# Beach sand drawing robot

**Who needs it**
- Our event crews write names and slogans on beaches by hand with rakes. It is slow and uneven.
- We want a battery-powered robot that draws a message in damp sand while it works along the beach. We build our field equipment ourselves and repair it between events.

**What it must do**
- Write a band at least 1.4 m high, with lines no more than 30 mm apart.
- Finish 1 m of message in 5 minutes.
- Cut lines at least 5 mm deep. Damp sand resists the drawing tip with up to 10 N.
- Never roll over its own message, and pass over 20 mm ridges between lines.
- Run 1.2 hours on a charge, at an average draw of 28 W.

**Carrying and storage**
- One person lifts it: 10 kg at most.
- It lies on a van shelf 2.7 m long and 0.45 m deep.

**What it must fit**
- Our field battery: 11.1 V, 4 Ah, 135 x 43 x 22 mm, 280 g, with an XT60 plug.
- Our action camera: 60 x 50 x 30 mm, on an adhesive foot 27 mm across, filming the drawing.

**Conditions**
- Sun at 30 °C, salt air, blown sand and light spray.

**Safety**
- One stop control cuts all motion. Neither releasing it nor switching on may start anything.

**Volume, cost and maker**
- One robot a year.
- Material and bought parts under 600 euros, without battery and camera.
- Built by our small prototype workshop. There is no money for tooling that serves only this product. Apart from bar and tube, its machines take pieces up to 250 x 210 x 210 mm.

**Design reasoning**

## What the sand asks for

The tip meets 10 N. The machine must hold still against that, then advance by one line. I choose a 25 mm line pitch, so 1 m of message takes 40 passes, and 5 minutes leaves 7.5 s for each.

I estimate the mass at 7.9 kg, or 78 N. With the moving parts at one end and one wheel on a ridge, that wheel may carry about 50 N. This is the load case for axles and bearings.

## Keeping wheels off the writing

| Layout | At the brief's limits | Verdict |
|---|---|---|
| Small cart that drives along each letter | Its wheels cross finished lines, and it needs position sensing | Out |
| Row of fixed fingers, one for each line | 1,400 / 30 + 1 = 48 fingers; at 15 euros a servo, 720 euros | Over the cost aim |
| One finger on a carriage, on a beam between two roller units | One servo; the rollers run outside the band | Chosen |

The beam is 2,000 mm long. Between its stops the 200 mm carriage travels 1,610 mm. The rollers add 168 mm beyond each housing face, so the length is 2,030 + 2 x 168 = 2,366 mm.

## A tube that is also the rail

The carriage rolls directly on a 45 x 45 x 2 aluminium tube, on sixteen sealed 608 bearings. A linear rail would cost more, still need a beam under it, and collect sand in its ball tracks.

The tube's second moment is (45⁴ - 41⁴) / 12 = 106,000 mm⁴. Over 2 m it sags 0.26 mm under its own weight and 0.22 mm under a 1 kg carriage. A belt pull of 124 N, 64 mm above its centre, adds 0.54 mm. About 1 mm in all is small beside an 8 mm groove. A lighter tube could also pass on sag, but 45 mm gives each face room for two bearings 30 mm apart.

The upper guide bolts sit in plain holes and carry the weight. The lower bolts and side pins lie in slots, where set screws bring their bearings to the tube.

When the robot is tilted, a free carriage slides to a bumper and can crush a hand on the beam. For carrying, an M4 thumb screw in the carriage therefore goes into a hole in the tube's wall, with the carriage at the near bumper. The carriage's 10 N, 14.5 mm from the screw's insert, puts about 48 MPa into its core. Backed out for writing, its tip is 7.5 mm clear of the tube, and a nylon patch on its thread keeps it there.

## Crossing the band in five seconds

A screw with 8 mm lead would need 2,250 rpm for 300 mm/s. A 2 m screw with a 7 mm core whirls near 200 rpm. A GT2 belt on a 20-tooth pulley moves 40 mm a turn and needs 450 rpm.

A pass takes 1,610 / 300 = 5.4 s. Turning the finger over and advancing bring it to about 6.5 s, or 4.3 minutes a metre.

| Axis | Needed | Available |
|---|---|---|
| Scan | 10 N drag + about 5 N friction | 0.2 N m / 6.37 mm = 31 N at speed; 62 N holding |
| Finger | 10 N x 64 mm = 0.64 N m | 1.0 N m continuous, 3.1 N m stalled |
| Each roller | 0.3 x 50 N x 51 mm = 0.77 N m on open sand; 50 N x √(51² - 31²) mm = 2.0 N m on a firm 20 mm ridge | 0.27 N m x 3 = 0.8 N m |

The finger swings 70° each side of plumb and trails behind each pass. Plumb, it reaches 8 mm into the sand. Slots under the servo box shift this by 4 mm either way. Lifted, its tip clears the sand by 32 mm, or 28 mm at the deepest setting.

## Rollers meant neither to sink nor to weigh the robot down

Each end has two ribbed rollers, 102 mm across and 140 mm long, with axles 110 mm apart. The short wheelbase suits the shelf. Solid rollers would weigh about 1.3 kg each, over half the mass limit for four, so they are hollow with four webs. Each carries its own 60-tooth pulley, and one full motor step advances 0.53 mm.

The axle is an 11 mm hexagon, which keys the roller, with a 7.98 mm journal in two bearings. With 50 N at the roller's mid-length, the journal sees 50 x 101.5 / 49.9 = 102 MPa, and the nut's 6 N m adds about 75 MPa. Stainless 303 yields near 240 MPa and bears both; some 50 turns a charge are too few for fatigue. The outer bearing takes 50 x 130.5 / 29 = 225 N. Aluminium spacers and collars take the nut's clamping force, so no plastic is squeezed.

## One housing for both ends

The same print serves both ends. It holds bearings, two roller motors, the beam's spigot and a deck with a grid of mounting holes. The near deck takes the camera's foot; the far one takes the controller, battery and display. Roller motors slide up to tighten their 280 mm belts. The scan belt is tightened at its return pulley, so the scan motor can stay in fixed holes.

## Materials for a run of one

At one robot a year, with no tooling money, I print the shaped pieces in filament and keep metal for long or clamped ones. The largest prints, 200 x 119 x 88 and 166 x 164 x 93 mm, fit the machines.

| Pieces | Material | Process and what it asks |
|---|---|---|
| Beam | Aluminium 6063-T6 | Sawn and drilled stock tube |
| Housings | PETG, for warm motors | Printed wall down, so each axle's seats rise in line |
| Scan motor bracket | ASA | Printed shelf down; belt pull runs along the layers |
| Rollers, carriage | PLA | Printed upright; hollows close at 45° |
| Idler bracket, clamps, servo box, finger, pocket, display box, lid, board spacers | PLA | Printed; mostly flat on one face |
| Axles | Stainless steel 303 | Sawn hexagon bar, turned and threaded |
| Bearing spacers, roller collars | Aluminium 6061-T6 | Turned |
| Controller board | FR4 | Circuit board carrying bought modules |

The scan motor sheds 1.5² x 2.3 = 5.2 W continuously. I estimate 78 °C on a 30 °C day. ASA softens at 95 °C; PLA would give way. Creep under the belt's pull in full sun has to be tested. Roller motors are on for only a tenth of the time.

Bought parts are five NEMA 17 steppers, a waterproof steel-gear servo, 24 bearings, belts, pulleys, cable chain, display, switches and fasteners.

## Leads and the stop circuit

The servo's extension runs in a chain lying on its side. Both near motor leads run inside the beam, through a grommet at each end. Their 7.5 mm inline plugs pass the 10 mm grommets one after the other; the second must stretch the rubber a little, as it needs 7.5 + 3.5 = 11 mm beside the first lead. The right motor's lead also crosses the near wall's outer face, through two 8 mm holes. The display has its own plug type, so no motor lead fits its socket.

The stop button drops a relay that feeds all motors and the servo. Only the start button pulls it in again. A suppressor holds the drivers' rail to 20 V if someone pushes the carriage with the relay open.

## Building and servicing it

1. Seal the 0.3 mm gap round the display with neutral silicone. Bolt display box and board to the far deck, then fit bearings, spacers, motors, axles and rollers to both housings.
2. Add the idler and scan motor brackets.
3. Fit guides, thumb screw, servo and finger to the carriage and slide it on the beam.
4. Draw the leads through, push on the housings and fit two M5 bolts at each end.
5. Clamp and tighten the scan belt; add chain, battery and camera.

With its belt slackened and slipped off, a roller comes off after its outer nut and washer, while the axle stays clamped in its bearings. The servo slides out sideways with its lead on.

## Check against the brief

| Target | Verdict |
|---|---|
| 1.4 m band, lines within 30 mm | Met: 1,610 - 2 x 60 to lower and lift the finger - 2 x 11 of trail = 1,468 mm; 25 mm pitch |
| 1 m in 5 minutes | Met by calculation: 4.3 minutes |
| 5 mm depth against 10 N | Met on flat sand: 7 mm with the finger trailing 10°, 8 mm plumb; 0.64 of 1.0 N m. Open elsewhere: a roller on a 20 mm ridge can lift the tip clear, so the finger's reach must be reworked |
| No rolling over the message | Met: rollers stay at least 130 mm outside the finger's reach |
| 20 mm ridges | Missed on a firm ridge, where a roller stalls: it needs 2.0 N m and has 0.8. Open sand isn't shown either: its 0.77 N m is an estimate, only 5% below. The roller motors need gearheads and stronger belts, which add mass and cost; their room and the rollers' grip have to be checked. To be tested on soft ridges: 24 mm clear at worst, under the servo's lead, before any sinking |
| 1.2 h at 28 W | To be tested: needs 33.6 of 44.4 Wh |
| 10 kg | To be weighed: estimate 7.9 kg, without the stronger roller drives, thicker axles and the board's cover |
| 2.7 x 0.45 m shelf | Met: 2.37 x 0.36 m, with the display lead |
| Battery and camera | Battery met: pocket 23.2 x 44.2 mm inside. The camera's foot fits the near deck; how much of the band it films must be worked out from its lens angle |
| Sun, salt air and blown sand | Open: a closed van can reach 60 °C, where PLA softens, so the PLA pieces must change to ASA. To be tested: salt and sand on the open belts, and on bearings that have only rubber lips |
| Light spray | Missed: the controller board is open. It needs a cover that lets the leads in from below; how warm the motor drivers get under it has to be tested. Silicone keeps water from running in round the display |
| Stop and restart | Met by the relay circuit |
| 600 euros | Not costed: the parts must be priced before release. The single finger, plain tube, 608 bearings and printed pieces serve it |

Four weak spots stay open. The finger changes sides through its lowest point and leaves stray marks about 60 mm long along both margins; the crews must be asked whether these may stay. Nothing senses the heading, so uneven slip turns the robot: it needs a gyro to correct the rollers. The carriage doesn't lock by itself: the crew must turn in its thumb screw before anyone lifts the robot, and back it out before the start. It needs a latch that catches unaided. A person leaning 300 N on one roller puts about 610 MPa into the axle and bends it; a 12 mm journal would see 180 MPa, with larger bearings and hexagon.

I haven't yet put these changes, the finger's new reach, ASA for the PLA pieces, the board's cover or the stronger roller drives into the model that follows. All hold up its release.

design.py (build123d, millimetres) builds the pieces and their assembly, and ends with product, the parts list, where each made piece names the folder of its shop programs. Its other words: bodies: what moves as one, the first standing still; joins: how the copies of a body hold; joints: a tree, each at 0 in the pose drawn; flexible: thin and springy; stops: copies that meet at the end of a range; couples: gears, screws, belts and cables; rolls: how it runs on the floor; cables: drawn only; order: each copy with the way it comes from, and how far; show: about six seconds of the product at work; along: threaded on before the wire is fixed; slings: cloth or cord fast to two bodies; digs: goes into the ground; in_place: wound, tied or threaded where it sits; yearly: how many are made in a year; spec: the ratings, loads, sizes and flows of such a product; drives: what moves each axis; tools: tool points with their payload. Part 1 of 3:

FILE: design.py
"""Beach sand drawing robot: a beam on two roller units, a belt-driven carriage and a servo finger.

x is the travel over the beach, y runs along the beam from the near housing's outer face, z is up.
"""

import math

from build123d import *


# ---- Standard parts
SOCKET_HEAD = {3: (5.5, 2.5), 4: (7, 3), 5: (8.5, 4), 8: (13, 6)}  # ISO 4762: head, key
WASHER = {3: (3.2, 7, 0.5), 4: (4.3, 9, 0.8), 5: (5.3, 10, 1), 8: (8.4, 16, 1.6)}  # ISO 7089: bore, outside, thickness
LOCK_NUT = {3: (5.5, 2.4, 4), 5: (8, 4.7, 6.2), 8: (13, 6.8, 9.2)}  # ISO 10511: flats, hexagon, overall
TAPPING_HEAD = {2.2: (4.2, 1.8), 2.9: (5.5, 2.4)}  # across, high
CLEAR = {3: 3.4, 4: 4.5, 5: 5.5, 8: 8.2}  # clearance holes
PILOT = {2.2: 1.7, 2.9: 2.3}  # for thread-forming screws
INSERT = {3: (4, 6), 4: (5.6, 8)}  # heat-set, drawn as melted in: hole, length
BEARING_BORE, BEARING_D, BEARING_W, BEARING_RACE = 8, 22, 7, 12.5  # 608-2RS
MOTOR_SIDE, MOTOR_LEN, MOTOR_BELL, MOTOR_HOLES, MOTOR_TAP = 42.3, 38, 9, 31, 4.5  # NEMA 17
MOTOR_PILOT, MOTOR_PILOT_H, SHAFT_D, SHAFT_LEN, SHAFT_FLAT, MOTOR_PLUG = 22, 2, 5, 24, 2, 6
GT2_PITCH, GT2_DEPTH, GT2_GAP, GT2_CORD = 2, 0.75, 1.2, 0.254  # GT2 tooth form
BELT_W, BELT_T = 6, 0.8  # the belt's back, its teeth
SMALL_TEETH, LARGE_TEETH = 20, 60
SMALL_R, LARGE_R = (n * GT2_PITCH / math.tau - GT2_CORD for n in (SMALL_TEETH, LARGE_TEETH))
PULLEY_D, PULLEY_HUB, PULLEY_FACE, PULLEY_LEN, SET_SCREW = 16, 7.5, 7, 16, 4
PULLEY_BELT = PULLEY_HUB + PULLEY_FACE / 2
BUMPER_D, BUMPER_TIP, BUMPER_H, MAGNET_D, MAGNET_H = 12, 10.1, 10, 10, 3
LEAD_PLUG, SERVO_PLUG = (7.5, 30), (10.5, 4, 24)  # inline plug pairs, mated
LEAD_IN = 0.5

# ---- Beam
BEAM, BEAM_LEN, BEAM_Z = 45, 2000, 81
BEAM_WALL = 2
BEAM_START = 15
SPAN = BEAM_LEN + 2 * BEAM_START
CROSS_BOLTS = (34, 55)  # from each housing's outer face
GROMMET_Y, GROMMET_HOLE, GROMMET_BORE, GROMMET_D, GROMMET_LIP = 45, 14, 10, 18, 1.5

# ---- Rollers
ROLLER_D, ROLLER_LEN, ROLLER_GAP, AXLE_PITCH = 102, 140, 28, 110
AXLE_Z = ROLLER_D / 2
RIBS, RIM_EDGE = 60, 4
RIB_DEPTH = 1.5
CONE_MOUTH, CONE_FLOOR, CONE_DEPTH = 45, 17, 27
ROLLER_SKIN, ROLLER_HUB, ROLLER_SIDES, ROLLER_WEBS, ROLLER_WEB = 3.5, 9.5, 12, 4, 2
BELT_OUT, LARGE_FACE, LARGE_FLANGE, LARGE_NECK = 14.5, 8, 0.9, 22
AXLE_D, AXLE_LEN, AXLE_TIP = 7.98, 210, 160
AXLE_THREAD_IN, AXLE_PITCH_M8 = 16, 1.25  # M8-6h, its crests skimmed to the journal's size so that they pass through the bearings
AXLE_HEX, AXLE_HEX_FACE, AXLE_HEX_PLAY, RELIEF_D, RELIEF_W = 11, 10.6, 0.3, 6.2, 2
SPACER_D, SPACER_BORE, SPACER_BELLY, SPACER_NECK = 12, 8.2, 17, 2
COLLAR_LEN, COLLAR_D, COLLAR_FLANGE = 9, 20, 3
ROLLER_SEAT = ROLLER_GAP + ROLLER_LEN - CONE_DEPTH
AXLE_SHOULDERS = [AXLE_LEN - AXLE_TIP + out for out in (COLLAR_LEN, ROLLER_SEAT)]

# ---- Housing
HOUSING_W, WALL, SHOULDER_Z, WAIST_Z = 166, 6, 122, 92
DECK_Z, DECK_D, DECK_T, GUSSET_T, GUSSET_NOSE = 194, 93, 6, 5, 10
GRID_X, GRID_Y, GRID_COLUMNS, GRID_ROWS, GRID_FIRST, GRID_HOLE = 15.5, 25, 10, 4, 11, 3.2
BOSS_R, BOSS_LEN, BOSS_CUP_R = 21, 48, 16
BEARING_SPAN, SEAT_D, SEAT_FLATS, SEAT_SHOULDER = 36, 21.92, 12, 19  # across flats, for a 608 bearing
TRAP_FLATS, TRAP_DEPTH = 5.8, 2.4  # for M3 nuts under the deck
MOTOR_Z, MOTOR_TRAVEL, SHAFT_SLOT = 150.2, 8, 8  # the axle distance suits a 280 mm belt
WIRE_X, WIRE_Z, WIRE_HOLE = 36, 100, 8
WALL_PLUG_AT, RISER_XS, RISER_Y, RISER_PLUG_Z = (3, -8, 94), (-40, 36), SPAN - 65, 148
SEAM_LEN, SEAM_DEPTH = 68, 0.6
SPIGOT, SPIGOT_END, CHANNEL_W, CHANNEL_D = BEAM - 2 * BEAM_WALL - 0.3, 75, 20, 13
PAD_W, PAD_FACE, PAD_BOTTOM, PAD_TOP, PAD_X, PAD_ZS = 60, BEAM_START, 115, 151, 20, (122, 144)
CRADLE_PLAY, RIB_END = 0.4, 26

# ---- Scan drive
BELT_Z = 145
PULLEY_X = SMALL_R + BELT_T / 2  # the clamped run lies on the beam's centre plane
IDLER_Y, IDLER_D, IDLER_W, IDLER_HUB = 36, 18, 8.5, 8
FLANGE_T, FORK_GAP, FORK_T, FORK_R, FORK_END = 5, 10, 8, 8, 52
IDLER_BOLT, IDLER_SLOT, IDLER_TRAVEL, TENSION_SCREW = 5, 5.2, 4, 16
SCAN_Y, SHELF_Z, SHELF_T = SPAN - 119, 160, 4
WEB_T, WEB_BOTTOM = 4, 132
KEY_HOLE = 6
NEAR_STOP, FAR_STOP, STOP_X, STOP_W = 65, SCAN_Y - 36, -9, 12
BLOCK_LEN, BLOCK_BOTTOM, BLOCK_WINDOW, BLOCK_BORE, NOSE_RIB = 18, 129, 10, 8, 6
REED_D, REED_LEN, REED_PROUD, REED_BACK, MAGNET_Z = 5, 20, 3, 4, 134

# ---- Carriage, about the beam's centre line
CARRIAGE_Y = 590
CARRIAGE, CARRIAGE_LEN, CARRIAGE_BORE = 88, 200, BEAM + 2
ARM_W, ARM_LEN, GUIDE_Y, GUIDE_SPREAD = 46, 24, CARRIAGE_LEN / 2 - 12, 15
GUIDE_R = (BEAM + BEARING_D) / 2 + 0.02
GUIDE_SLOT, GUIDE_LAND, GUIDE_PLAY = 8, 12, 0.1
GUIDE_HOLE, GUIDE_TRAVEL, GUIDE_SCREW = 8.1, 0.5, 6  # set screws push the pins and the lower bolts along slots, against the beam
PIN_LEN, PIN_FLOOR, PUSH_HOLE = 45, 1.5, 3  # each pin stands on a floor, under a bolt's head or nut
PARK_Y, PARK_SCREW, PARK_OUT = -68, 25, 11  # the parking screw, drawn backed out for writing
CARRIAGE_WALL, SERVO_WALL, ROOM_END = 3, 8, 68
TOWER_X, TOWER_LEN, TOWER_TOP, SPINE_TOP = -17.5, 30, 75, 53
SPINE_WAY = 12  # passes the servo's plug
TOWER_Y = (CARRIAGE_LEN - TOWER_LEN) / 2
CLAMP_LEN, CLAMP_H, CLAMP_T, CLAMP_SCREWS, CLAMP_SQUEEZE = 24, 22, 5, 14, 0.1

# ---- Servo and stylus
SERVO_L, SERVO_W, SERVO_H, SERVO_EAR, SERVO_EAR_T, SERVO_EARS = 40, 20, 38.5, 27.7, 2.5, 54.5  # standard-size servo
SERVO_HOLES, SERVO_OFFSET = (10, 49.5), 10
HORN_D, HORN_T, HORN_TOP, HORN_PCD = 20, 4, SERVO_H + 7, 14  # 25-tooth round horn
BOX_W, BOX_H, BOX_R, BOX_BASE_W, BOX_BASE_T, BOX_WINDOW = 28, 60, 9, 54, 4, (10, 14)
BOX_SCREWS, DEPTH_TRAVEL, BOX_PLAY, BOX_PILOT = (40, 36), 4, 0.3, 8.5
SERVO_X, SERVO_Z = CARRIAGE / 2 + BOX_BASE_T + BOX_PLAY, -15
SERVO_OUTLET, SERVO_BOOT, BOOT_PLAY = 5, (6, 3.5, 4), 0.5  # the lead leaves the servo's shaft end through a strain relief
STYLUS_LEN, STYLUS_T, STYLUS_HUB, STYLUS_ROOT, STYLUS_TIP = 64, 8, 22, 14, 6
STYLUS_SWING = 70  # each side of plumb
STYLUS_POSE = -STYLUS_SWING

# ---- Cable chain, 10 x 20 inside, lying on its side
CHAIN_PITCH, CHAIN_T, CHAIN_H, CHAIN_WALL, CHAIN_PIN, CHAIN_END = 20, 15, 27, 1.5, 5, 35
CHAIN_Z, CHAIN_LOOP_R, CHAIN_LOOP_Y = 143, 55, 460
CHAIN_ANCHOR, CHAIN_SCREWS = (-52, SPAN - 135), (14, 28)
CHAIN_INNER_X = TOWER_X - CHAIN_T / 2
CHAIN_OUTER_X = CHAIN_INNER_X - 2 * CHAIN_LOOP_R
CHAIN_LAST_Y = CARRIAGE_LEN / 2 - CHAIN_END
CHAIN_SPLAY = 2 * math.degrees(math.atan((CHAIN_ANCHOR[0] - CHAIN_OUTER_X) / (CHAIN_ANCHOR[1] - CHAIN_LOOP_Y)))

# ---- On the far deck
DECK_EDGE = SPAN - DECK_D
COLUMNS = [(k - (GRID_COLUMNS - 1) / 2) * GRID_X for k in range(GRID_COLUMNS)]
FAR_ROWS = [SPAN - GRID_FIRST - k * GRID_Y for k in range(GRID_ROWS)]
BATTERY = (22, 43, 135)
POCKET_X, POCKET_WALL, POCKET_PLAY, POCKET_BOTTOM, POCKET_TAB_T, POCKET_TAB = -88, 2.4, 0.6, 122, 7, 14
POCKET_H = 93
POCKET_W, POCKET_D = (size + 2 * (POCKET_WALL + POCKET_PLAY) for size in BATTERY[:2])
BOARD_W, BOARD_D, BOARD_T, BOARD_LIFT, BOARD_SPACER = 124, 85, 1.6, 14, 7
BOARD_HOLES = (COLUMNS[9] - COLUMNS[2], FAR_ROWS[0] - FAR_ROWS[3])
BOARD_AT = ((COLUMNS[9] + COLUMNS[2]) / 2, (FAR_ROWS[0] + FAR_ROWS[3]) / 2, DECK_Z + BOARD_LIFT)
# Sockets on the board, from its centre
SOCKETS = {"near left": (-42, -37), "far left": (-23, -37), "scan": (-4, -37), "far right": (15, -37), "near right": (34, -37),
           "servo": (-56, -22), "home": (-56, -8), "display": (55, -22), "battery": (56, 2), "main": (38, 36), "stop": (22, 36), "start": (56, 22)}
SOCKET_H, DISPLAY_SOCKET_H = 7, 6  # JST XH; JST PH for the display, which takes no motor lead
CONSOLE_TILT, CONSOLE_LEN, CONSOLE_WALL, CONSOLE_LID = 38, 116, 2.4, 3
CONSOLE_RIM, CONSOLE_FLOOR, CONSOLE_LEFT, CONSOLE_RIGHT = -4, -48, 9, 68  # from the deck's edge, square to the lid
CONSOLE_TAB, CONSOLE_TAB_T, CONSOLE_TAB_LEN, CONSOLE_RISER = 21, 6, 44, 4
CONSOLE_Y = SPAN - CONSOLE_LEN / 2
LID_SCREWS = [(u, y) for u in (15, 63) for y in (-53, 53)]
LCD_AT, LCD_BOARD, LCD_BEZEL, LCD_HOLES = (40, 10), (36, 80, 1.6), (24, 71, 7), (31, 75)  # 1602 module
START_AT, STOP_AT, STOP_D, STOP_BODY = (25, -38), (49, -42), 16, 28  # on the lid, at the end away from the rollers
TOGGLE_AT = (-15, -30)  # in the outer wall
BUSH_D, BUSH_LEN, TOGGLE_BODY, START_BODY = 6, 8, 15, 13  # miniature panel switches
SWITCH_WAY, DISPLAY_WAY, WAY_LEN, WAY_W = (27, -14), (10, -14), 12, 6  # holes in the end and the outer wall that pass the leads' plugs
PLUG_AT, PLUG, PLUG_POLES = (-10, 1950, 284), (24, 16, 8), 7.2  # XT60
BALANCE_AT = (-72, 1935, 330)

# ---- Camera
CAMERA_AT, CAMERA_YAW, CAMERA_PITCH, CAMERA_HINGE = (68, 78, DECK_Z), -30, -51, 18
CAMERA, CAMERA_NECK, MOUNT_D, MOUNT_T, FINGER_T, FINGER_R = (60, 27, 50), 12, 27, 4, 3, 7.5
CAMERA_DOOR, CAMERA_SCREEN, CAMERA_LENS = 3, (42, 30), 18

UP = (Align.CENTER, Align.CENTER, Align.MIN)
DOWN = (Align.CENTER, Align.CENTER, Align.MAX)
SIDES = (-1, 1)
AXLE_XS = [side * AXLE_PITCH / 2 for side in SIDES]
PAD_HOLES = [(side * PAD_X, z) for side in SIDES for z in PAD_ZS]
BELT_UP, CHAIN_UP = BELT_Z - BEAM_Z, CHAIN_Z - BEAM_Z


def front(y):
    """The upright plane at y, drawn in x and z; it faces -y."""
    return Plane.XZ.offset(-y)


def span(a0, a1, b0, b1, mode=Mode.ADD):
    """A rectangle in the open sketch, by its limits."""
    with Locations(((a0 + a1) / 2, (b0 + b1) / 2)):
        Rectangle(abs(a1 - a0), abs(b1 - b0), mode=mode)


def teardrop(r, travel=0):
    """A hole that prints lying down, with its roof toward +x, in the open sketch; travel draws it out both ways along y."""
    with Locations(*{(0, side * travel) for side in SIDES}):
        Circle(r)
        Rectangle(r, r, rotation=-45, align=Align.MIN)
    if travel:
        span(-r, r * math.sqrt(2), -travel, travel)


def gt2_teeth(radius, teeth):
    """A GT2 pulley's section in the open sketch."""
    Circle(radius)
    with PolarLocations(radius, teeth):
        SlotOverall(2 * GT2_DEPTH, GT2_GAP, mode=Mode.SUBTRACT)


def insert_holes(places, d):
    """Holes for heat-set inserts in the open part, 1 deeper than the insert."""
    hole, length = INSERT[d]
    with Locations(*places):
        Cylinder(hole / 2, length + 1, align=DOWN, mode=Mode.SUBTRACT)


def turned(*profile):
    """Revolves a profile of (radius, z) about z, into the open part."""
    with BuildSketch(Plane.XZ) as section:
        Polygon(*profile, align=None)
    revolve(section.sketch, Axis.Z)


# ---- Where things sit. Each place's z is the way its part comes from.
TO_X, TO_MINUS_X, TO_Y, TO_MINUS_Y, TO_MINUS_Z = Rot(0, 90, 0), Rot(0, -90, 0), Rot(-90, 0, 0), Rot(90, 0, 0), Rot(180, 0, 0)
ENDS = [Location(), Pos(0, SPAN, 0) * Rot(0, 0, 180)]
AXLES = [end * Pos(x, 0, AXLE_Z) * TO_MINUS_Y for end in ENDS for x in AXLE_XS]
MOTORS = [end * Pos(x, WALL, MOTOR_Z) * TO_MINUS_Y for end in ENDS for x in AXLE_XS] + [Pos(PULLEY_X, SCAN_Y, SHELF_Z) * TO_MINUS_Z * Rot(0, 0, -90)]
ROTORS = [motor * Rot(0, 0, 45) for motor in MOTORS]
PULLEYS = [rotor * Pos(0, 0, belt - PULLEY_BELT) for rotor, belt in zip(ROTORS, [WALL + BELT_OUT] * 4 + [SHELF_Z - BELT_Z])]
SET_SCREWS = [pulley * Rot(0, 0, turn) * Pos(seat + SET_SCREW, 0, PULLEY_HUB / 2) * TO_X for pulley in PULLEYS for turn, seat in ((0, SHAFT_FLAT), (90, SHAFT_D / 2))]
MOTOR_SEATS = [motor * Pos(0, 0, wall) * hole for motor, wall in zip(MOTORS, [WALL] * 4 + [SHELF_T]) for hole in GridLocations(MOTOR_HOLES, MOTOR_HOLES, 2, 2)]
PAD_INSERTS = [end * Pos(x, PAD_FACE, z) * TO_Y for end in ENDS for x, z in PAD_HOLES]
CROSS_SEATS = [end * Pos(BEAM / 2, y, BEAM_Z) * TO_X for end in ENDS for y in CROSS_BOLTS]
IDLER = Pos(PULLEY_X, IDLER_Y, BELT_Z)
FORK_INSERTS = [Pos(PULLEY_X, FORK_END, BELT_Z + side * (FORK_GAP + FORK_T) / 2) * TO_Y for side in SIDES]
REED = Pos(-PAD_W / 2 - REED_PROUD, FAR_STOP + BUMPER_H + REED_BACK, MAGNET_Z) * TO_MINUS_X
CHAIN_START = Pos(*CHAIN_ANCHOR, CHAIN_Z) * Rot(0, 0, -CHAIN_SPLAY)
ANCHOR_INSERTS = [CHAIN_START * Pos(CHAIN_T / 2, y, 0) * TO_MINUS_X for y in CHAIN_SCREWS]

SLIDE = Pos(0, CARRIAGE_Y, BEAM_Z)
BOLT_AXES = [Pos(0, end * GUIDE_Y, side * GUIDE_R) * TO_X for end in SIDES for side in SIDES]
PIN_AXES = [Pos(side * GUIDE_R, end * GUIDE_Y, 0) for end in SIDES for side in SIDES]
LOWER_AXES, UPPER_AXES = BOLT_AXES[::2], BOLT_AXES[1::2]
GUIDE_INSERTS = [Pos(0, end * GUIDE_Y, 0) * turn * Pos(0, 0, CARRIAGE / 2) for end in SIDES for turn in (TO_MINUS_X, TO_X, TO_MINUS_Z)]
PARK_INSERT = Pos(CARRIAGE / 2, PARK_Y, 0) * TO_X
GUIDES = [axis * Pos(0, 0, side * GUIDE_SPREAD) for axis in PIN_AXES + BOLT_AXES for side in SIDES]
CLAMPS = [Pos(-BELT_T / 2, end * TOWER_Y, BELT_UP) * TO_X for end in SIDES]
CLAMP_INSERTS = [clamp * Pos(side * CLAMP_SCREWS / 2, 0, 0) for clamp in CLAMPS for side in SIDES]
TOWER_INSERTS = [Pos(TOWER_X, CHAIN_LAST_Y + y, CHAIN_UP) * TO_MINUS_X for y in CHAIN_SCREWS]
BOX = Pos(CARRIAGE / 2, 0, SERVO_Z) * Plane.YZ.location
BOX_INSERTS = [BOX * hole for hole in GridLocations(*BOX_SCREWS, 2, 2)]
SERVO = SLIDE * BOX * Pos(0, 0, SERVO_X - CARRIAGE / 2)
HORN = SERVO * Pos(0, -SERVO_OFFSET, HORN_TOP) * Rot(0, 0, STYLUS_POSE)
MAGNET = Pos(STOP_X, CARRIAGE_LEN / 2 - MAGNET_H, MAGNET_Z - BEAM_Z) * TO_Y

POCKET = Pos(POCKET_X, DECK_EDGE - POCKET_D / 2, POCKET_BOTTOM)
POCKET_HOLES = [(x, FAR_ROWS[3]) for x in COLUMNS[:2]]
BOARD_POSTS = [Pos(*BOARD_AT[:2], DECK_Z) * hole for hole in GridLocations(*BOARD_HOLES, 2, 2)]
CONSOLE = Pos(HOUSING_W / 2, CONSOLE_Y, DECK_Z) * Rot(0, CONSOLE_TILT, 0)
CONSOLE_HOLES = [(COLUMNS[9], y) for y in FAR_ROWS[1:3]]
LID = CONSOLE * Pos(0, 0, CONSOLE_RIM)
LCD = LID * Pos(*LCD_AT, CONSOLE_LID - LCD_BEZEL[2])
TOGGLE = CONSOLE * Pos(CONSOLE_RIGHT, *TOGGLE_AT) * TO_X * Rot(0, 0, 90)
START = LID * Pos(*START_AT, CONSOLE_LID) * Rot(0, 0, 90)
STOP = LID * Pos(*STOP_AT, CONSOLE_LID)
LEAD_PLUGS = [Pos(WALL_PLUG_AT) * TO_MINUS_X] + [Pos(x, RISER_Y, RISER_PLUG_Z) for x in RISER_XS]
SERVO_JOINT = SLIDE * Pos(-CARRIAGE / 2, CARRIAGE_LEN / 4, CHAIN_UP) * TO_Y * Rot(0, 0, 90)
DECK_BOLTS = CONSOLE_HOLES + POCKET_HOLES + [tuple(post.position)[:2] for post in BOARD_POSTS]
DECK_NUTS = [Pos(x, y, DECK_Z - DECK_T + TRAP_DEPTH) * TO_MINUS_Z for x, y in DECK_BOLTS]
MOUNT = Pos(CAMERA_AT) * Rot(0, 0, CAMERA_YAW)
HINGE = MOUNT * Pos(0, 0, CAMERA_HINGE)


# ---- Made pieces
def make_beam():
    with BuildPart() as beam:
        with BuildSketch(Plane.XZ):
            Rectangle(BEAM, BEAM)
            Rectangle(BEAM - 2 * BEAM_WALL, BEAM - 2 * BEAM_WALL, mode=Mode.SUBTRACT)
        extrude(amount=BEAM_LEN / 2, both=True)
        with BuildSketch(Plane.YZ):
            with Locations(*[(end * (SPAN / 2 - y), 0) for end in SIDES for y in CROSS_BOLTS]):
                Circle(CLEAR[5] / 2)
        extrude(amount=BEAM, both=True, mode=Mode.SUBTRACT)
        with BuildSketch():
            with GridLocations(0, SPAN - 2 * GROMMET_Y, 1, 2):
                Circle(GROMMET_HOLE / 2)
        extrude(amount=BEAM, mode=Mode.SUBTRACT)
        # Takes the parking screw when the carriage stands at the near bumper
        with Locations(Pos(BEAM / 2, NEAR_STOP + CARRIAGE_LEN / 2 + PARK_Y - SPAN / 2, 0) * TO_X):
            Hole(CLEAR[5] / 2, 2 * BEAM_WALL)
    return beam.part


def make_housing():
    """Wall, deck, axle bosses and beam spigot in one print, the same at both ends."""
    half, waist, inner = HOUSING_W / 2, AXLE_PITCH / 2 + BOSS_R, BEARING_SPAN - BEARING_W
    centres, seat = [(x, AXLE_Z) for x in AXLE_XS], BEAM / 2 + CRADLE_PLAY
    with BuildPart() as housing:
        with BuildSketch(front(0)):
            edge = [(waist, AXLE_Z), (waist, WAIST_Z), (half, SHOULDER_Z), (half, DECK_Z)]
            Polygon(*edge, *[(-x, z) for x, z in reversed(edge)], align=None)
            with Locations((0, AXLE_Z)):
                SlotCenterToCenter(AXLE_PITCH, 2 * BOSS_R)
        extrude(amount=-WALL)
        # Deck with its grid of mounting holes, on two gussets
        with BuildSketch(Plane.XY.offset(DECK_Z)):
            span(-half, half, 0, DECK_D)
            with Locations(*[(x, SPAN - y) for x in COLUMNS for y in FAR_ROWS]):
                Circle(GRID_HOLE / 2, mode=Mode.SUBTRACT)
        extrude(amount=-DECK_T)
        with BuildSketch(Plane.XY.offset(DECK_Z - DECK_T)):
            with Locations(*[(-x, SPAN - y) for x, y in DECK_BOLTS]):
                RegularPolygon(TRAP_FLATS / 2, 6, major_radius=False)
        extrude(amount=TRAP_DEPTH, mode=Mode.SUBTRACT)
        with BuildSketch(Plane.YZ.offset(half - GUSSET_T), Plane.YZ.offset(-half)):
            Polygon((WALL, SHOULDER_Z), (DECK_D, DECK_Z - GUSSET_NOSE), (DECK_D, DECK_Z), (WALL, DECK_Z), align=None)
        extrude(amount=GUSSET_T)
        # A cradle under the beam joins the two axle bosses; a yoke and two ribs tie it to the spigot and the brackets' pad
        with BuildSketch(front(WALL)):
            with Locations((0, AXLE_Z)):
                SlotCenterToCenter(AXLE_PITCH, 2 * BOSS_R)
        extrude(amount=WALL - BEARING_SPAN)
        with BuildSketch(front(WALL)):
            edge = [(AXLE_PITCH / 2, AXLE_Z + BOSS_R), (PAD_W / 2, WAIST_Z), (PAD_W / 2, PAD_TOP)]
            Polygon(*edge, *[(-x, z) for x, z in reversed(edge)], align=None)
        extrude(amount=WALL - PAD_FACE)
        with BuildSketch(front(PAD_FACE)):
            span(-PAD_W / 2, PAD_W / 2, AXLE_Z, PAD_BOTTOM - CRADLE_PLAY)
        extrude(amount=PAD_FACE - RIB_END)
        with BuildSketch(front(BEAM_START)):
            span(-seat, seat, BEAM_Z - seat, PAD_BOTTOM)
        extrude(amount=BEAM_START - BEARING_SPAN, mode=Mode.SUBTRACT)
        insert_holes(PAD_INSERTS[:4], 4)
        # A cup round each axle's inner nut
        with BuildSketch(front(BEARING_SPAN)):
            with Locations(*centres):
                Circle(BOSS_R)
                Circle(BOSS_CUP_R, mode=Mode.SUBTRACT)
        extrude(amount=BEARING_SPAN - BOSS_LEN)
        # Bearing seats as printed: their flats yield to the outer rings. The hexagon between them bridges into six ledges for each ring
        with BuildSketch(front(0), front(inner)):
            with Locations(*centres):
                RegularPolygon(SEAT_D / 2, SEAT_FLATS, major_radius=False)
        extrude(amount=-BEARING_W, mode=Mode.SUBTRACT)
        with BuildSketch(front(BEARING_W)):
            with Locations(*centres):
                RegularPolygon(SEAT_SHOULDER / 2, 6, major_radius=False)
        extrude(amount=BEARING_W - inner, mode=Mode.SUBTRACT)
        with Locations(*[Pos(x, y, z) * turn for x, z in centres for y, turn in ((0, TO_Y), (BEARING_SPAN, TO_MINUS_Y))]):
            Cone(BEARING_D / 2 + LEAD_IN, BEARING_D / 2 - LEAD_IN, 2 * LEAD_IN, align=UP, mode=Mode.SUBTRACT)
        # Spigot for the beam, with a cable channel and two cross holes
        with BuildSketch(front(BEAM_START)):
            with Locations((0, BEAM_Z)):
                RectangleRounded(SPIGOT, SPIGOT, 3)
        extrude(amount=BEAM_START - SPIGOT_END)
        chamfer(housing.faces().filter_by(Plane.XZ).filter_by_position(Axis.Y, SPIGOT_END - 0.1, SPIGOT_END + 0.1).edges(), 2 * LEAD_IN)
        with BuildSketch(front(BEAM_START)):
            span(-CHANNEL_W / 2, CHANNEL_W / 2, BEAM_Z + SPIGOT / 2 - CHANNEL_D, BEAM_Z + BEAM / 2)
        extrude(amount=BEAM_START - SPIGOT_END, mode=Mode.SUBTRACT)
        with BuildSketch(Plane.YZ):
            with Locations(*[(y, BEAM_Z) for y in CROSS_BOLTS]):
                teardrop(CLEAR[5] / 2)
        extrude(amount=BEAM / 2, both=True, mode=Mode.SUBTRACT)
        # Motor slots: the motor slides up to tighten its belt
        with BuildSketch(front(0)):
            with Locations(*[(x, MOTOR_Z) for x in AXLE_XS]):
                SlotCenterToCenter(2 * MOTOR_TRAVEL, SHAFT_SLOT, rotation=90)
                with GridLocations(MOTOR_HOLES, MOTOR_HOLES, 2, 2):
                    SlotCenterToCenter(2 * MOTOR_TRAVEL, CLEAR[3], rotation=90)
            with Locations(*[(side * WIRE_X, WIRE_Z) for side in SIDES]):
                Circle(WIRE_HOLE / 2)
        extrude(amount=-WALL, mode=Mode.SUBTRACT)
        with BuildSketch(front(WALL)):
            with Locations(*[(x, MOTOR_Z) for x in AXLE_XS]):
                SlotCenterToCenter(2 * MOTOR_TRAVEL, MOTOR_PILOT + 0.4, rotation=90)
        extrude(amount=MOTOR_PILOT_H + 0.4, mode=Mode.SUBTRACT)
        # Fine crease between the motors
        with BuildSketch(Plane.YZ):
            Polygon((0, MOTOR_Z - SEAM_DEPTH), (SEAM_DEPTH, MOTOR_Z), (0, MOTOR_Z + SEAM_DEPTH), align=None)
        extrude(amount=SEAM_LEN / 2, both=True, mode=Mode.SUBTRACT)
    return housing.part


def make_roller():
    """Ribbed drum with a cone in its outer end (z = 0) and the 60-tooth pulley on its inner end."""
    r, top, bore = ROLLER_D / 2, ROLLER_LEN + ROLLER_GAP - COLLAR_LEN, (AXLE_HEX + AXLE_HEX_PLAY) / 2
    teeth_from = ROLLER_LEN + ROLLER_GAP - BELT_OUT - LARGE_FACE / 2
    inside, roof = (r - RIB_DEPTH - ROLLER_SKIN) * math.cos(math.pi / ROLLER_SIDES), ROLLER_LEN - ROLLER_SKIN
    floor, sump, gable = CONE_DEPTH + 1.5 * ROLLER_SKIN, 3 * ROLLER_SKIN, (inside - ROLLER_HUB) / 2
    with BuildPart() as roller:
        with BuildSketch(Plane.XZ) as section:
            Polygon((0, CONE_DEPTH), (CONE_FLOOR, CONE_DEPTH), (CONE_MOUTH, 0), (r, 0), (r, ROLLER_LEN), (LARGE_NECK, ROLLER_LEN), (LARGE_NECK, teeth_from), (0, teeth_from), align=None)
            fillet(section.vertices().group_by(Axis.X)[-1], RIM_EDGE)
        revolve(axis=Axis.Z)
        with BuildSketch():
            with PolarLocations(r, RIBS, start_angle=180 / RIBS):
                RegularPolygon(RIB_DEPTH, 4)
        extrude(amount=ROLLER_LEN, mode=Mode.SUBTRACT)
        with BuildSketch(Plane.XY.offset(teeth_from)):
            gt2_teeth(LARGE_R, LARGE_TEETH)
        extrude(amount=LARGE_FACE)
        teeth_to = teeth_from + LARGE_FACE
        turned((0, teeth_to), (LARGE_R, teeth_to), (LARGE_R + LARGE_FLANGE, teeth_to + LARGE_FLANGE), (LARGE_R + LARGE_FLANGE, top), (0, top))
        # Twelve-sided hollow between hub, webs and skin, with a gable roof that prints without support
        with BuildPart(mode=Mode.PRIVATE) as sector:
            with BuildSketch(Plane.XZ):
                Polygon((ROLLER_HUB, floor), (CONE_FLOOR, floor), (inside - ROLLER_SKIN, sump), (inside, sump),
                        (inside, roof - gable), (ROLLER_HUB + gable, roof), (ROLLER_HUB, roof - gable), align=None)
            extrude(amount=r, both=True)
            with BuildSketch():
                Polygon((0, 0), *[(r, side * r * math.tan(math.pi / ROLLER_SIDES)) for side in SIDES], align=None)
            extrude(amount=ROLLER_LEN, mode=Mode.INTERSECT)
        with BuildPart(mode=Mode.SUBTRACT):
            with PolarLocations(0, ROLLER_SIDES):
                add(sector.part)
            with PolarLocations(r / 2, ROLLER_WEBS):
                Box(r, ROLLER_WEB, ROLLER_LEN, align=UP, mode=Mode.SUBTRACT)
        # The bore keys on the axle's hexagon
        with BuildSketch():
            RegularPolygon(bore, 6, major_radius=False)
        extrude(amount=top, mode=Mode.SUBTRACT)
        with BuildSketch(Plane.XY.offset(top)):
            RegularPolygon(bore + LEAD_IN, 6, major_radius=False)
        extrude(amount=-LEAD_IN, taper=45, mode=Mode.SUBTRACT)
    return roller.part


def make_axle():
    """Hexagon bar with a journal and two M8 ends; z = 0 is the end inside the housing. Each nut tightens on a shoulder, so neither squeezes the roller."""
    r, relief, face = AXLE_D / 2, RELIEF_D / 2, AXLE_HEX_FACE / 2
    inner, outer = AXLE_SHOULDERS
    with BuildPart() as axle:
        turned((0, 0), (r - 1, 0), (r, 1), (r, inner), (face + 2, inner), (face + 2, outer - 2), (face, outer),
               (relief, outer), (relief, outer + RELIEF_W), (r, outer + RELIEF_W), (r, AXLE_LEN - 1), (r - 1, AXLE_LEN), (0, AXLE_LEN))
        with BuildSketch():
            RegularPolygon(AXLE_HEX / 2, 6, major_radius=False)
        extrude(amount=AXLE_LEN, mode=Mode.INTERSECT)
    return axle.part


def make_bearing_spacer():
    """Between the inner rings of an axle's two bearings. Its belly keeps it within 1 of the axis until the axle is in."""
    length, bore, neck = BEARING_SPAN - 2 * BEARING_W, SPACER_BORE / 2, SPACER_D / 2
    end = [(bore, LEAD_IN), (bore + LEAD_IN, 0), (neck, 0), (neck, SPACER_NECK), (SPACER_BELLY / 2 - LEAD_IN, SPACER_NECK), (SPACER_BELLY / 2, SPACER_NECK + LEAD_IN)]
    with BuildPart() as spacer:
        turned(*end, *[(r, length - z) for r, z in reversed(end)])
    return spacer.part


def make_roller_collar():
    """Clamped between the outer bearing's inner ring and the axle's shoulder; the roller stands on its flange."""
    neck, bore = COLLAR_LEN - COLLAR_FLANGE, SPACER_BORE / 2
    with BuildPart() as collar:
        turned((bore, 0), (SPACER_D / 2 - LEAD_IN, 0), (SPACER_D / 2, LEAD_IN), (SPACER_D / 2, neck), (COLLAR_D / 2 - LEAD_IN, neck), (COLLAR_D / 2, neck + LEAD_IN),
               (COLLAR_D / 2, COLLAR_LEN - LEAD_IN), (COLLAR_D / 2 - LEAD_IN, COLLAR_LEN), (bore + LEAD_IN, COLLAR_LEN), (bore, COLLAR_LEN - LEAD_IN))
    return collar.part


def make_idler_bracket():
    """Fork for the return pulley, with the near stop on its nose. A set screw in each jaw pushes the pulley's bolt along a slot and tightens the belt."""
    face, reach = PAD_FACE + FLANGE_T, FORK_GAP / 2 + FORK_T
    with BuildPart() as bracket:
        with BuildSketch(front(PAD_FACE)) as flange:
            span(-PAD_W / 2, PAD_W / 2, PAD_BOTTOM, BELT_Z + reach)
            fillet(flange.vertices(), 3)
            with Locations(*PAD_HOLES):
                Circle(CLEAR[4] / 2, mode=Mode.SUBTRACT)
        extrude(amount=-FLANGE_T)
        with BuildSketch(Plane.XY.offset(BELT_Z + FORK_GAP / 2), Plane.XY.offset(BELT_Z - reach)):
            span(STOP_X, PULLEY_X + FORK_R, face, FORK_END)
        extrude(amount=FORK_T)
        with BuildSketch(Plane.XY.offset(BELT_Z)):
            span(STOP_X - STOP_W / 2, STOP_X + STOP_W / 2, face, NEAR_STOP - BUMPER_H)
        extrude(amount=reach, both=True)
        with BuildSketch(Plane(IDLER)):
            SlotCenterToCenter(2 * IDLER_TRAVEL, IDLER_D + 2, rotation=90)
        extrude(amount=FORK_GAP / 2, both=True, mode=Mode.SUBTRACT)
        # Two lands hold the idler's inner race
        land = (FORK_GAP - IDLER_W - GUIDE_PLAY) / 2
        with BuildSketch(*[Plane(IDLER * turn * Pos(0, 0, -FORK_GAP / 2)) for turn in (Location(), TO_MINUS_Z)]):
            SlotCenterToCenter(2 * IDLER_TRAVEL, IDLER_HUB + 2 * land, rotation=90)
        extrude(amount=land, taper=45)
        with BuildSketch(Plane(IDLER)):
            SlotCenterToCenter(2 * IDLER_TRAVEL, IDLER_SLOT, rotation=90)
        extrude(amount=reach, both=True, mode=Mode.SUBTRACT)
        with Locations(*FORK_INSERTS):
            Cylinder(CLEAR[3] / 2, FORK_END - IDLER_Y, align=DOWN, mode=Mode.SUBTRACT)
        insert_holes(FORK_INSERTS, 3)
    return bracket.part


def make_motor_bracket():
    """Shelf that holds the scan motor by its pilot, with the far stop, the home switch and the chain's fixed end."""
    back, nose, half, under = SPAN - PAD_FACE, FAR_STOP + BUMPER_H, PAD_W / 2, SHELF_Z - SHELF_T
    face = back - FLANGE_T
    with BuildPart() as bracket:
        with BuildSketch(Plane.XY.offset(SHELF_Z)):
            span(-half, half, nose, back)
            with Locations((PULLEY_X, SCAN_Y)):
                Circle((MOTOR_PILOT + 0.4) / 2, mode=Mode.SUBTRACT)
                with GridLocations(MOTOR_HOLES, MOTOR_HOLES, 2, 2):
                    Circle(CLEAR[3] / 2, mode=Mode.SUBTRACT)
        extrude(amount=-SHELF_T)
        with BuildSketch(front(back)):
            span(-half, half, PAD_BOTTOM, under)
            with Locations(*PAD_HOLES):
                Circle(CLEAR[4] / 2, mode=Mode.SUBTRACT)
        extrude(amount=FLANGE_T)
        with BuildSketch(Plane.YZ.offset(-half), Plane.YZ.offset(half - WEB_T)):
            Polygon((nose, WEB_BOTTOM), (face + PAD_BOTTOM - WEB_BOTTOM, WEB_BOTTOM), (face, PAD_BOTTOM), (face, under), (nose, under), align=None)
        extrude(amount=WEB_T)
        # A key reaches the pulley's set screws through the right web
        with Locations(Pos(half, SCAN_Y, SET_SCREWS[-1].position.Z) * TO_X):
            Hole(KEY_HOLE / 2, WEB_T)
        # The stop is a block under the shelf, on the left web and a rib over the belt; a driver passes through it to two screws
        with BuildSketch(front(nose)):
            span(-half, STOP_X + STOP_W / 2, BLOCK_BOTTOM, under)
            with Locations((-PAD_X, PAD_ZS[1])):
                Rectangle(BLOCK_WINDOW, BLOCK_WINDOW, mode=Mode.SUBTRACT)
        extrude(amount=-BLOCK_LEN)
        with BuildSketch(front(nose)):
            span(-half, half, under - NOSE_RIB, under)
        extrude(amount=-NOSE_RIB)
        with Locations(*MOTOR_SEATS[16:]):
            Cylinder(BLOCK_BORE / 2, under - BLOCK_BOTTOM, align=UP, mode=Mode.SUBTRACT)
        with Locations(REED):
            Hole(REED_D / 2 + 0.1, REED_LEN)
        # Wedge that splays the chain away from the beam
        ends = [(CHAIN_START * Pos(CHAIN_T / 2, y, 0)).position for y in (5, CHAIN_END)]
        with BuildSketch(Plane.XY.offset(SHELF_Z)):
            Polygon(*[(p.X, p.Y) for p in ends], *[(WEB_T - half, p.Y) for p in reversed(ends)], align=None)
        extrude(amount=WEB_BOTTOM - SHELF_Z)
        insert_holes(ANCHOR_INSERTS, 3)
    return bracket.part


def make_carriage():
    """A sleeve round the beam. Four slotted arms at each end hold the guide bearings; two towers take the belt."""
    half, end, bore = CARRIAGE / 2, CARRIAGE_LEN / 2, CARRIAGE_BORE / 2
    notch, room = half - ARM_W / 2, half - CARRIAGE_WALL
    with BuildPart() as carriage:
        with BuildSketch(Plane.XZ):
            Rectangle(CARRIAGE, CARRIAGE)
            Rectangle(CARRIAGE_BORE, CARRIAGE_BORE, mode=Mode.SUBTRACT)
        extrude(amount=end, both=True)
        # Hollow middle, with sloping ends
        for y in (-ROOM_END, room - bore - ROOM_END, ROOM_END - room + bore, ROOM_END):
            with BuildSketch(front(y)):
                span(-bore, bore, -bore, bore) if abs(y) == ROOM_END else span(-room, half - SERVO_WALL, -room, room)
        loft(ruled=True, mode=Mode.SUBTRACT)
        # Corner notches for the bolts; those on the print bed have a sloping roof
        with BuildSketch(front(end), front(ARM_LEN - end)):
            with GridLocations(CARRIAGE, CARRIAGE, 2, 2):
                Rectangle(2 * notch, 2 * notch)
        extrude(amount=ARM_LEN, mode=Mode.SUBTRACT)
        with BuildSketch(front(ARM_LEN - end)):
            with GridLocations(CARRIAGE, CARRIAGE, 2, 2):
                Rectangle(2 * notch, 2 * notch)
        extrude(amount=notch - 1, dir=(0, 1, 0), taper=45, mode=Mode.SUBTRACT)
        # Spine and belt towers
        foot = end - TOWER_LEN - TOWER_TOP + SPINE_TOP
        with BuildSketch(Plane.YZ.offset(TOWER_X)):
            edge = [(end, half), (end, TOWER_TOP), (end - TOWER_LEN, TOWER_TOP), (foot, SPINE_TOP)]
            Polygon(*edge, *[(-y, z) for y, z in reversed(edge)], align=None)
            with Locations((0, (half + SPINE_TOP) / 2 - 1)):
                Rectangle(SPINE_WAY, SPINE_TOP - half - 2, mode=Mode.SUBTRACT)  # way for the servo lead
        extrude(amount=-BELT_T / 2 - TOWER_X)
        # Bearing slots, with a land on each side for the inner ring
        with Locations(*GUIDES):
            Box(ARM_LEN + 1, ARM_LEN + 1, GUIDE_SLOT, mode=Mode.SUBTRACT)
        with Locations(*GUIDES):
            with Locations(*[turn * Pos(0, 0, (BEARING_W + GUIDE_PLAY) / 2) for turn in (Location(), TO_MINUS_Z)]):
                Cone(GUIDE_LAND / 2, GUIDE_LAND / 2 + 1, 1, align=UP)
        # The upper bolts carry the weight in plain holes; the lower bolts and the pins lie in slots
        for axes, depth, travel in ((PIN_AXES, ARM_W - PIN_FLOOR, GUIDE_TRAVEL), (LOWER_AXES, ARM_W, GUIDE_TRAVEL), (UPPER_AXES, ARM_W, 0)):
            with BuildSketch(*[Plane(axis * Pos(0, 0, ARM_W / 2) * Rot(0, 0, 90)) for axis in axes]):
                teardrop(GUIDE_HOLE / 2, travel)
            extrude(amount=-depth, mode=Mode.SUBTRACT)
        with Locations(*PIN_AXES):
            Cylinder(PUSH_HOLE / 2, ARM_W, mode=Mode.SUBTRACT)
        insert_holes(CLAMP_INSERTS + TOWER_INSERTS + BOX_INSERTS + GUIDE_INSERTS, 3)
        # The parking screw passes through to the beam
        insert_holes([PARK_INSERT], 4)
        with Locations(PARK_INSERT):
            Hole(CLEAR[4] / 2, (CARRIAGE - BEAM) / 2)
        with Locations(MAGNET):
            Cylinder(MAGNET_D / 2 + 0.05, MAGNET_H, align=UP, mode=Mode.SUBTRACT)
    return carriage.part


def make_belt_clamp():
    """Presses the belt's back on a tower; the belt's teeth sit in the cross grooves."""
    bed = BELT_T - CLAMP_SQUEEZE
    with BuildPart() as clamp:
        with BuildSketch():
            RectangleRounded(CLAMP_H, CLAMP_LEN, 2)
            with GridLocations(CLAMP_SCREWS, 0, 2, 1):
                Circle(CLEAR[3] / 2, mode=Mode.SUBTRACT)
        extrude(amount=CLAMP_T)
        Box(BELT_W + 0.6, CLAMP_LEN, bed, align=UP, mode=Mode.SUBTRACT)
        with GridLocations(0, GT2_PITCH, 1, CLAMP_LEN // GT2_PITCH - 1):
            Box(BELT_W + 0.6, GT2_PITCH / 2, bed + GT2_DEPTH, align=UP, mode=Mode.SUBTRACT)
    return clamp.part


def make_servo_box():
    """Holds the servo by its ears, and is open on its far side, where servo and lead slide in. The slots in its base set the stylus's depth."""
    height, side = SERVO_X - CARRIAGE / 2 + SERVO_EAR, BOX_W / 2
    back, roof = -SERVO_BOOT[0] / 2 - BOOT_PLAY, BOX_BASE_T + BOX_PLAY + SERVO_OUTLET + SERVO_BOOT[2] / 2 + BOOT_PLAY
    with BuildPart() as box:
        with BuildSketch():
            RectangleRounded(BOX_BASE_W, BOX_H, 4)
            with GridLocations(*BOX_SCREWS, 2, 2):
                SlotCenterToCenter(2 * DEPTH_TRAVEL, CLEAR[3], rotation=90, mode=Mode.SUBTRACT)
        extrude(amount=BOX_BASE_T)
        with BuildSketch():
            RectangleRounded(BOX_W, BOX_H, BOX_R)
            span(-SERVO_W / 2 - BOX_PLAY, side, -SERVO_L / 2 - BOX_PLAY, SERVO_L / 2 + BOX_PLAY, Mode.SUBTRACT)
        extrude(amount=height)
        # Way for the strain relief and the lead, under a roof that prints without support
        with BuildSketch(Plane.XZ):
            Polygon((back, BOX_BASE_T), (side, BOX_BASE_T), (side, roof + side - back), (back, roof), align=None)
        extrude(amount=BOX_H / 2, mode=Mode.SUBTRACT)
        with Locations((-side, 0, BOX_BASE_T + 2)):
            Box(side, *BOX_WINDOW, align=UP, mode=Mode.SUBTRACT)
        with Locations((0, 0, height)):
            with GridLocations(*SERVO_HOLES, 2, 2):
                Hole(PILOT[2.9] / 2, BOX_PILOT)
    return box.part


def make_stylus():
    """A blunt finger, pointing to -y."""
    tip = STYLUS_TIP / 2 - STYLUS_LEN
    with BuildPart() as stylus:
        with BuildSketch():
            Circle(STYLUS_HUB / 2)
            Polygon((-STYLUS_ROOT / 2, 0), (-STYLUS_TIP / 2, tip), (STYLUS_TIP / 2, tip), (STYLUS_ROOT / 2, 0), align=None)
            with Locations((0, tip)):
                Circle(STYLUS_TIP / 2)
            with PolarLocations(HORN_PCD / 2, 4):
                Circle(CLEAR[3] / 2, mode=Mode.SUBTRACT)
            Circle(3, mode=Mode.SUBTRACT)  # reaches the horn's screw
        extrude(amount=STYLUS_T)
    return stylus.part


def make_battery_pocket():
    """Hangs from the far deck's edge by its tab."""
    deck = DECK_Z - POCKET_BOTTOM
    with BuildPart() as pocket:
        Box(POCKET_W, POCKET_D, POCKET_H, align=UP)
        with BuildSketch(Plane.XY.offset(deck)):
            root, tip, inner = POCKET_D / 2, POCKET_D / 2 + POCKET_TAB, POCKET_HOLES[1][0] - POCKET_X + 5
            Polygon((-POCKET_W / 2, root), (inner, root), (inner, tip), (POCKET_TAB - POCKET_W / 2, tip), align=None)
            with Locations(*[(x - POCKET_X, y - POCKET.position.Y) for x, y in POCKET_HOLES]):
                Circle(CLEAR[3] / 2, mode=Mode.SUBTRACT)
        extrude(amount=POCKET_TAB_T)
        with Locations((0, 0, POCKET_WALL)):
            Box(POCKET_W - 2 * POCKET_WALL, POCKET_D - 2 * POCKET_WALL, POCKET_H, align=UP, mode=Mode.SUBTRACT)
    return pocket.part


def slant(x, z):
    """A level and upright offset from the deck's edge, in the tilted frame of the display box."""
    return tuple(Vector(x, z).rotate(Axis.Z, CONSOLE_TILT))[:2]


def behind(x, w):
    """The point of the display box's section at height w that lies x from the housing's side."""
    tilt = math.radians(CONSOLE_TILT)
    return (x - w * math.sin(tilt)) / math.cos(tilt), w


def make_display_box():
    """A wedge that leans on the far housing's side and hangs from the deck by a tab. z is square to its lid."""
    rim, floor, right, wall = CONSOLE_RIM, CONSOLE_FLOOR, CONSOLE_RIGHT, CONSOLE_WALL
    level = Location(Rot(0, -CONSOLE_TILT, 0))
    with BuildPart() as box:
        with BuildSketch(Plane.XZ):
            Polygon(behind(0, rim), behind(0, floor), (right, floor), (right, rim), align=None)
        extrude(amount=CONSOLE_LEN / 2, both=True)
        with BuildPart(mode=Mode.SUBTRACT):
            with BuildSketch(Plane.XZ):
                Polygon(behind(wall, floor + wall), (right - wall, floor + wall), (right - wall, rim), (CONSOLE_LEFT + wall, rim), behind(wall, 2.5 * rim), align=None)
            extrude(amount=CONSOLE_LEN / 2 - wall, both=True)
            with Locations(*[(u, y, rim) for u, y in LID_SCREWS]):
                Box(8, 8, rim - floor, align=DOWN, mode=Mode.SUBTRACT)
        with BuildSketch(front((FAR_ROWS[1] + FAR_ROWS[2]) / 2 - CONSOLE_Y)):
            Polygon(behind(0, rim), behind(CONSOLE_RISER, rim), slant(CONSOLE_RISER, CONSOLE_TAB_T), slant(-CONSOLE_TAB, CONSOLE_TAB_T), slant(-CONSOLE_TAB, 0), (0, 0), align=None)
        extrude(amount=CONSOLE_TAB_LEN / 2, both=True)
        with Locations(*[level * Pos(x - HOUSING_W / 2, y - CONSOLE_Y, 0) for x, y in CONSOLE_HOLES]):
            Hole(CLEAR[3] / 2, 2 * CONSOLE_TAB_T)
        with Locations(*[(u, y, rim) for u, y in LID_SCREWS]):
            Hole(PILOT[2.9] / 2, 8)
        with BuildSketch(front(CONSOLE_LEN / 2)):
            with Locations(SWITCH_WAY):
                Circle(WAY_LEN / 2)
        extrude(amount=wall, mode=Mode.SUBTRACT)
        with BuildSketch(Plane.YZ.offset(right)):
            with Locations(DISPLAY_WAY):
                SlotOverall(WAY_LEN, WAY_W)
            with Locations(TOGGLE_AT):
                Circle(BUSH_D / 2 + 0.2)
        extrude(amount=-wall, mode=Mode.SUBTRACT)
    return box.part


def make_display_lid():
    with BuildPart() as lid:
        with BuildSketch():
            span(CONSOLE_LEFT, CONSOLE_RIGHT, -CONSOLE_LEN / 2, CONSOLE_LEN / 2)
            with Locations(LCD_AT):
                Rectangle(LCD_BEZEL[0] + 0.6, LCD_BEZEL[1] + 0.6, mode=Mode.SUBTRACT)
            with Locations(START_AT):
                Circle(BUSH_D / 2 + 0.2, mode=Mode.SUBTRACT)
            with Locations(STOP_AT):
                Circle(STOP_D / 2 + 0.15, mode=Mode.SUBTRACT)
            with Locations(*LID_SCREWS):
                Circle(CLEAR[3] / 2, mode=Mode.SUBTRACT)
        extrude(amount=CONSOLE_LID)
        with Locations((*LCD_AT, CONSOLE_LID - LCD_BEZEL[2])):
            with GridLocations(*LCD_HOLES, 2, 2):
                Cylinder(2.5, LCD_BEZEL[2] - CONSOLE_LID, align=UP)
                Hole(PILOT[2.2] / 2, 5.8)
    return lid.part


def make_board_spacer():
    with BuildPart() as spacer:
        Cylinder(BOARD_SPACER / 2, BOARD_LIFT, align=UP)
        Hole(CLEAR[3] / 2)
    return spacer.part


def make_controller_board():
    with BuildPart() as board:
        with BuildSketch():
            Rectangle(BOARD_W, BOARD_D)
            with GridLocations(*BOARD_HOLES, 2, 2):
                Circle(GRID_HOLE / 2, mode=Mode.SUBTRACT)
        extrude(amount=BOARD_T)
    return board.part


# ---- Bought pieces
def motor_section(corner):
    """A NEMA 17 square with cut corners, in the open sketch."""
    Rectangle(MOTOR_SIDE, MOTOR_SIDE)
    Rectangle(MOTOR_SIDE * math.sqrt(2) - corner, MOTOR_SIDE * math.sqrt(2) - corner, rotation=45, mode=Mode.INTERSECT)

def make_motor_bells():
    """The two end bells and the plug; the mounting face is z = 0."""
    with BuildPart() as bells:
        with BuildSketch(Plane.XY.offset(-MOTOR_BELL), Plane.XY.offset(-MOTOR_LEN)):
            motor_section(6)
        extrude(amount=MOTOR_BELL)
        Cylinder(MOTOR_PILOT / 2, MOTOR_PILOT_H, align=UP)
        with Locations((0, -(MOTOR_SIDE + MOTOR_PLUG) / 2, -MOTOR_LEN)):
            Box(16, MOTOR_PLUG, MOTOR_BELL, align=UP)
        Hole(SHAFT_D / 2 + 0.05)
        with GridLocations(MOTOR_HOLES, MOTOR_HOLES, 2, 2):
            Hole(1.5, MOTOR_TAP)
    return bells.part


def make_motor_stator():
    with BuildPart() as stator:
        with BuildSketch(Plane.XY.offset(-MOTOR_BELL)):
            motor_section(10)
            Circle(13, mode=Mode.SUBTRACT)
        extrude(amount=2 * MOTOR_BELL - MOTOR_LEN)
    return stator.part


def make_motor_rotor():
    r, drum, near, far = SHAFT_D / 2, 12.9, -MOTOR_BELL - 0.1, MOTOR_BELL - MOTOR_LEN + 0.1
    with BuildPart() as rotor:
        turned((0, 1 - MOTOR_LEN), (r, 1 - MOTOR_LEN), (r, far), (drum, far), (drum, near), (r, near), (r, SHAFT_LEN), (0, SHAFT_LEN))
        with Locations((SHAFT_FLAT + r, 0, SHAFT_LEN)):
            Box(SHAFT_D, SHAFT_D, 18, align=DOWN, mode=Mode.SUBTRACT)
    return rotor.part


def make_pulley():
    with BuildPart() as pulley:
        Cylinder(PULLEY_D / 2, PULLEY_HUB, align=UP)
        with BuildSketch(Plane.XY.offset(PULLEY_HUB)):
            gt2_teeth(SMALL_R, SMALL_TEETH)
        extrude(amount=PULLEY_FACE)
        with Locations((0, 0, PULLEY_LEN)):
            Cylinder(PULLEY_D / 2, PULLEY_LEN - PULLEY_HUB - PULLEY_FACE, align=DOWN)
        Hole(SHAFT_D / 2 + 0.01)
        with Locations(*[Rot(0, 0, turn) * Pos(0, 0, PULLEY_HUB / 2) * TO_X for turn in (0, 90)]):
            Cylinder(1.5, PULLEY_D, align=UP, mode=Mode.SUBTRACT)
    return pulley.part


def make_idler_wheel():
    with BuildPart() as wheel:
        with BuildSketch():
            gt2_teeth(SMALL_R, SMALL_TEETH)
        extrude(amount=PULLEY_FACE / 2, both=True)
        with Locations(*[turn * Pos(0, 0, PULLEY_FACE / 2) for turn in (Location(), TO_MINUS_Z)]):
            Cylinder(IDLER_D / 2, 0.6, align=UP)
        Hole(IDLER_HUB / 2 + 0.05)
    return wheel.part


def make_idler_hub():
    with BuildPart() as hub:
        Cylinder(IDLER_HUB / 2, IDLER_W)
        Hole(2.52)
    return hub.part


def make_belt(first, second, distance):
    """A belt on wheels of two radii, at the origin and at +y."""
    lean = (first - second) / distance
    with BuildPart() as belt:
        with BuildSketch():
            for extra, mode in ((BELT_T, Mode.ADD), (0, Mode.SUBTRACT)):
                wheels = ((first + extra, 0), (second + extra, distance))
                edge = [(r * math.sqrt(1 - lean**2), y + r * lean) for r, y in wheels]
                with BuildSketch(mode=mode):
                    with BuildLine():
                        Line(*edge)
                        ThreePointArc(edge[1], (0, distance + wheels[1][0]), (-edge[1][0], edge[1][1]))
                        Line(*[(-x, y) for x, y in edge])
                        ThreePointArc(edge[0], (0, -wheels[0][0]), (-edge[0][0], edge[0][1]))
                    make_face()
        extrude(amount=BELT_W / 2, both=True)
    return belt.part


def make_inner_ring():
    with BuildPart() as ring:
        Cylinder(BEARING_RACE / 2, BEARING_W, align=UP)
        Hole(BEARING_BORE / 2)
    return ring.part


def make_outer_ring():
    bore, seal, r = BEARING_RACE / 2 + 0.05, 8.7, BEARING_D / 2
    with BuildPart() as ring:
        turned((bore, 0.3), (seal, 0.3), (seal, 0), (r, 0), (r, BEARING_W), (seal, BEARING_W), (seal, BEARING_W - 0.3), (bore, BEARING_W - 0.3))
    return ring.part


def make_servo_case():
    with BuildPart() as case:
        with BuildSketch():
            RectangleRounded(SERVO_W, SERVO_L, 1.5)
        extrude(amount=SERVO_H)
        with BuildSketch(Plane.XY.offset(SERVO_EAR)):
            RectangleRounded(SERVO_W - 1, SERVO_EARS, 1.5)
            with GridLocations(*SERVO_HOLES, 2, 2):
                Circle(1.7, mode=Mode.SUBTRACT)
        extrude(amount=SERVO_EAR_T)
        with Locations((0, -(SERVO_L + SERVO_BOOT[1]) / 2, SERVO_OUTLET)):
            Box(*SERVO_BOOT)
        with Locations((0, -SERVO_OFFSET, SERVO_H)):
            Cylinder(7, 2, align=UP)
            Hole(3.05, 8)
    return case.part


def make_servo_horn():
    """Output shaft and round horn; z = 0 is the horn's face."""
    with BuildPart() as horn:
        Cylinder(HORN_D / 2, HORN_T, align=DOWN)
        Cylinder(3, HORN_TOP - SERVO_H + 7.9, align=DOWN)
        with PolarLocations(HORN_PCD / 2, 4):
            Hole(1.5, HORN_T)
    return horn.part


def make_chain_link():
    """Pins on z at x = 0 and x = pitch."""
    r, wall, top = CHAIN_T / 2, CHAIN_WALL, CHAIN_H / 2
    with BuildPart() as link:
        with BuildSketch(Plane.XY.offset(top - wall)):
            Circle(r)
            span(0, CHAIN_PITCH - r - 0.3, -r, r)
            Circle(CHAIN_PIN / 2, mode=Mode.SUBTRACT)
        extrude(amount=wall)
        with BuildSketch(Plane.XY.offset(top - 2 * wall)):
            span(r + 0.3, CHAIN_PITCH, -r, r)
            with Locations((CHAIN_PITCH, 0)):
                Circle(r)
        extrude(amount=wall)
        with Locations((CHAIN_PITCH, 0, top)):
            Cylinder(CHAIN_PIN / 2, wall, align=DOWN)
        mirror(about=Plane.XY)
        with Locations(*[(CHAIN_PITCH / 2, side * (r - wall / 2), 0) for side in SIDES]):
            Box(CHAIN_PITCH - 7, wall, CHAIN_H - 4 * wall)
    return link.part


def make_chain_end():
    """An open channel from the last pin toward +y, with its back on +x."""
    r, wall = CHAIN_T / 2, CHAIN_WALL
    with BuildPart() as end:
        with BuildSketch(front(r)):
            Rectangle(CHAIN_T, CHAIN_H)
            span(-r, r - wall, wall - CHAIN_H / 2, CHAIN_H / 2 - wall, Mode.SUBTRACT)
        extrude(amount=r - CHAIN_END)
        with Locations(*[Pos(r, y, 0) * TO_X for y in CHAIN_SCREWS]):
            Hole(CLEAR[3] / 2, 2 * wall)
    return end.part


def make_cable_chain():
    """From the far bracket out, round a flat loop and back to the carriage."""
    last = (CHAIN_INNER_X, CARRIAGE_Y + CHAIN_LAST_Y)
    with BuildLine(Plane.XY.offset(CHAIN_Z)) as path:
        out = TangentArc(CHAIN_ANCHOR, (CHAIN_OUTER_X, CHAIN_LOOP_Y), tangent=Vector(0, -1).rotate(Axis.Z, -CHAIN_SPLAY))
        loop = TangentArc(out @ 1, (CHAIN_INNER_X, CHAIN_LOOP_Y), tangent=out % 1)
        Line(loop @ 1, last)
    line = path.wire()
    count = math.ceil(line.length / CHAIN_PITCH)
    pins = [line @ (k / count) for k in range(count + 1)]
    link, end = make_chain_link(), make_chain_end()
    links = [Plane(a, x_dir=b - a).location * link for a, b in zip(pins, pins[1:])]
    return Compound([*links, CHAIN_START * end, Pos(*last, CHAIN_Z) * end])


def make_grommet():
    bore, hole, r, lip = GROMMET_BORE / 2, GROMMET_HOLE / 2, GROMMET_D / 2, GROMMET_LIP
    with BuildPart() as grommet:
        turned((bore, lip), (r, lip), (r, 0), (hole, 0), (hole, -BEAM_WALL), (r, -BEAM_WALL), (r, -BEAM_WALL - lip), (bore, -BEAM_WALL - lip))
    return grommet.part


def make_bumper():
    with BuildPart() as bumper:
        Cone(BUMPER_TIP / 2, BUMPER_D / 2, BUMPER_H, align=DOWN)
    return bumper.part


def make_rod(d, length, edge):
    """A dowel pin, magnet or tubular switch, from z = 0 up."""
    with BuildPart() as rod:
        Cylinder(d / 2, length, align=UP)
        chamfer(rod.edges().filter_by(GeomType.CIRCLE), edge)
    return rod.part


def make_battery():
    with BuildPart() as battery:
        Box(*BATTERY, align=UP)
        fillet(battery.edges(), 3)
    return battery.part


def make_plug():
    """An XT60 pair, mated."""
    with BuildPart() as plug:
        Box(*PLUG)
        chamfer(plug.edges().filter_by(Axis.X).group_by(Axis.Y)[0], 2.5)
    return plug.part
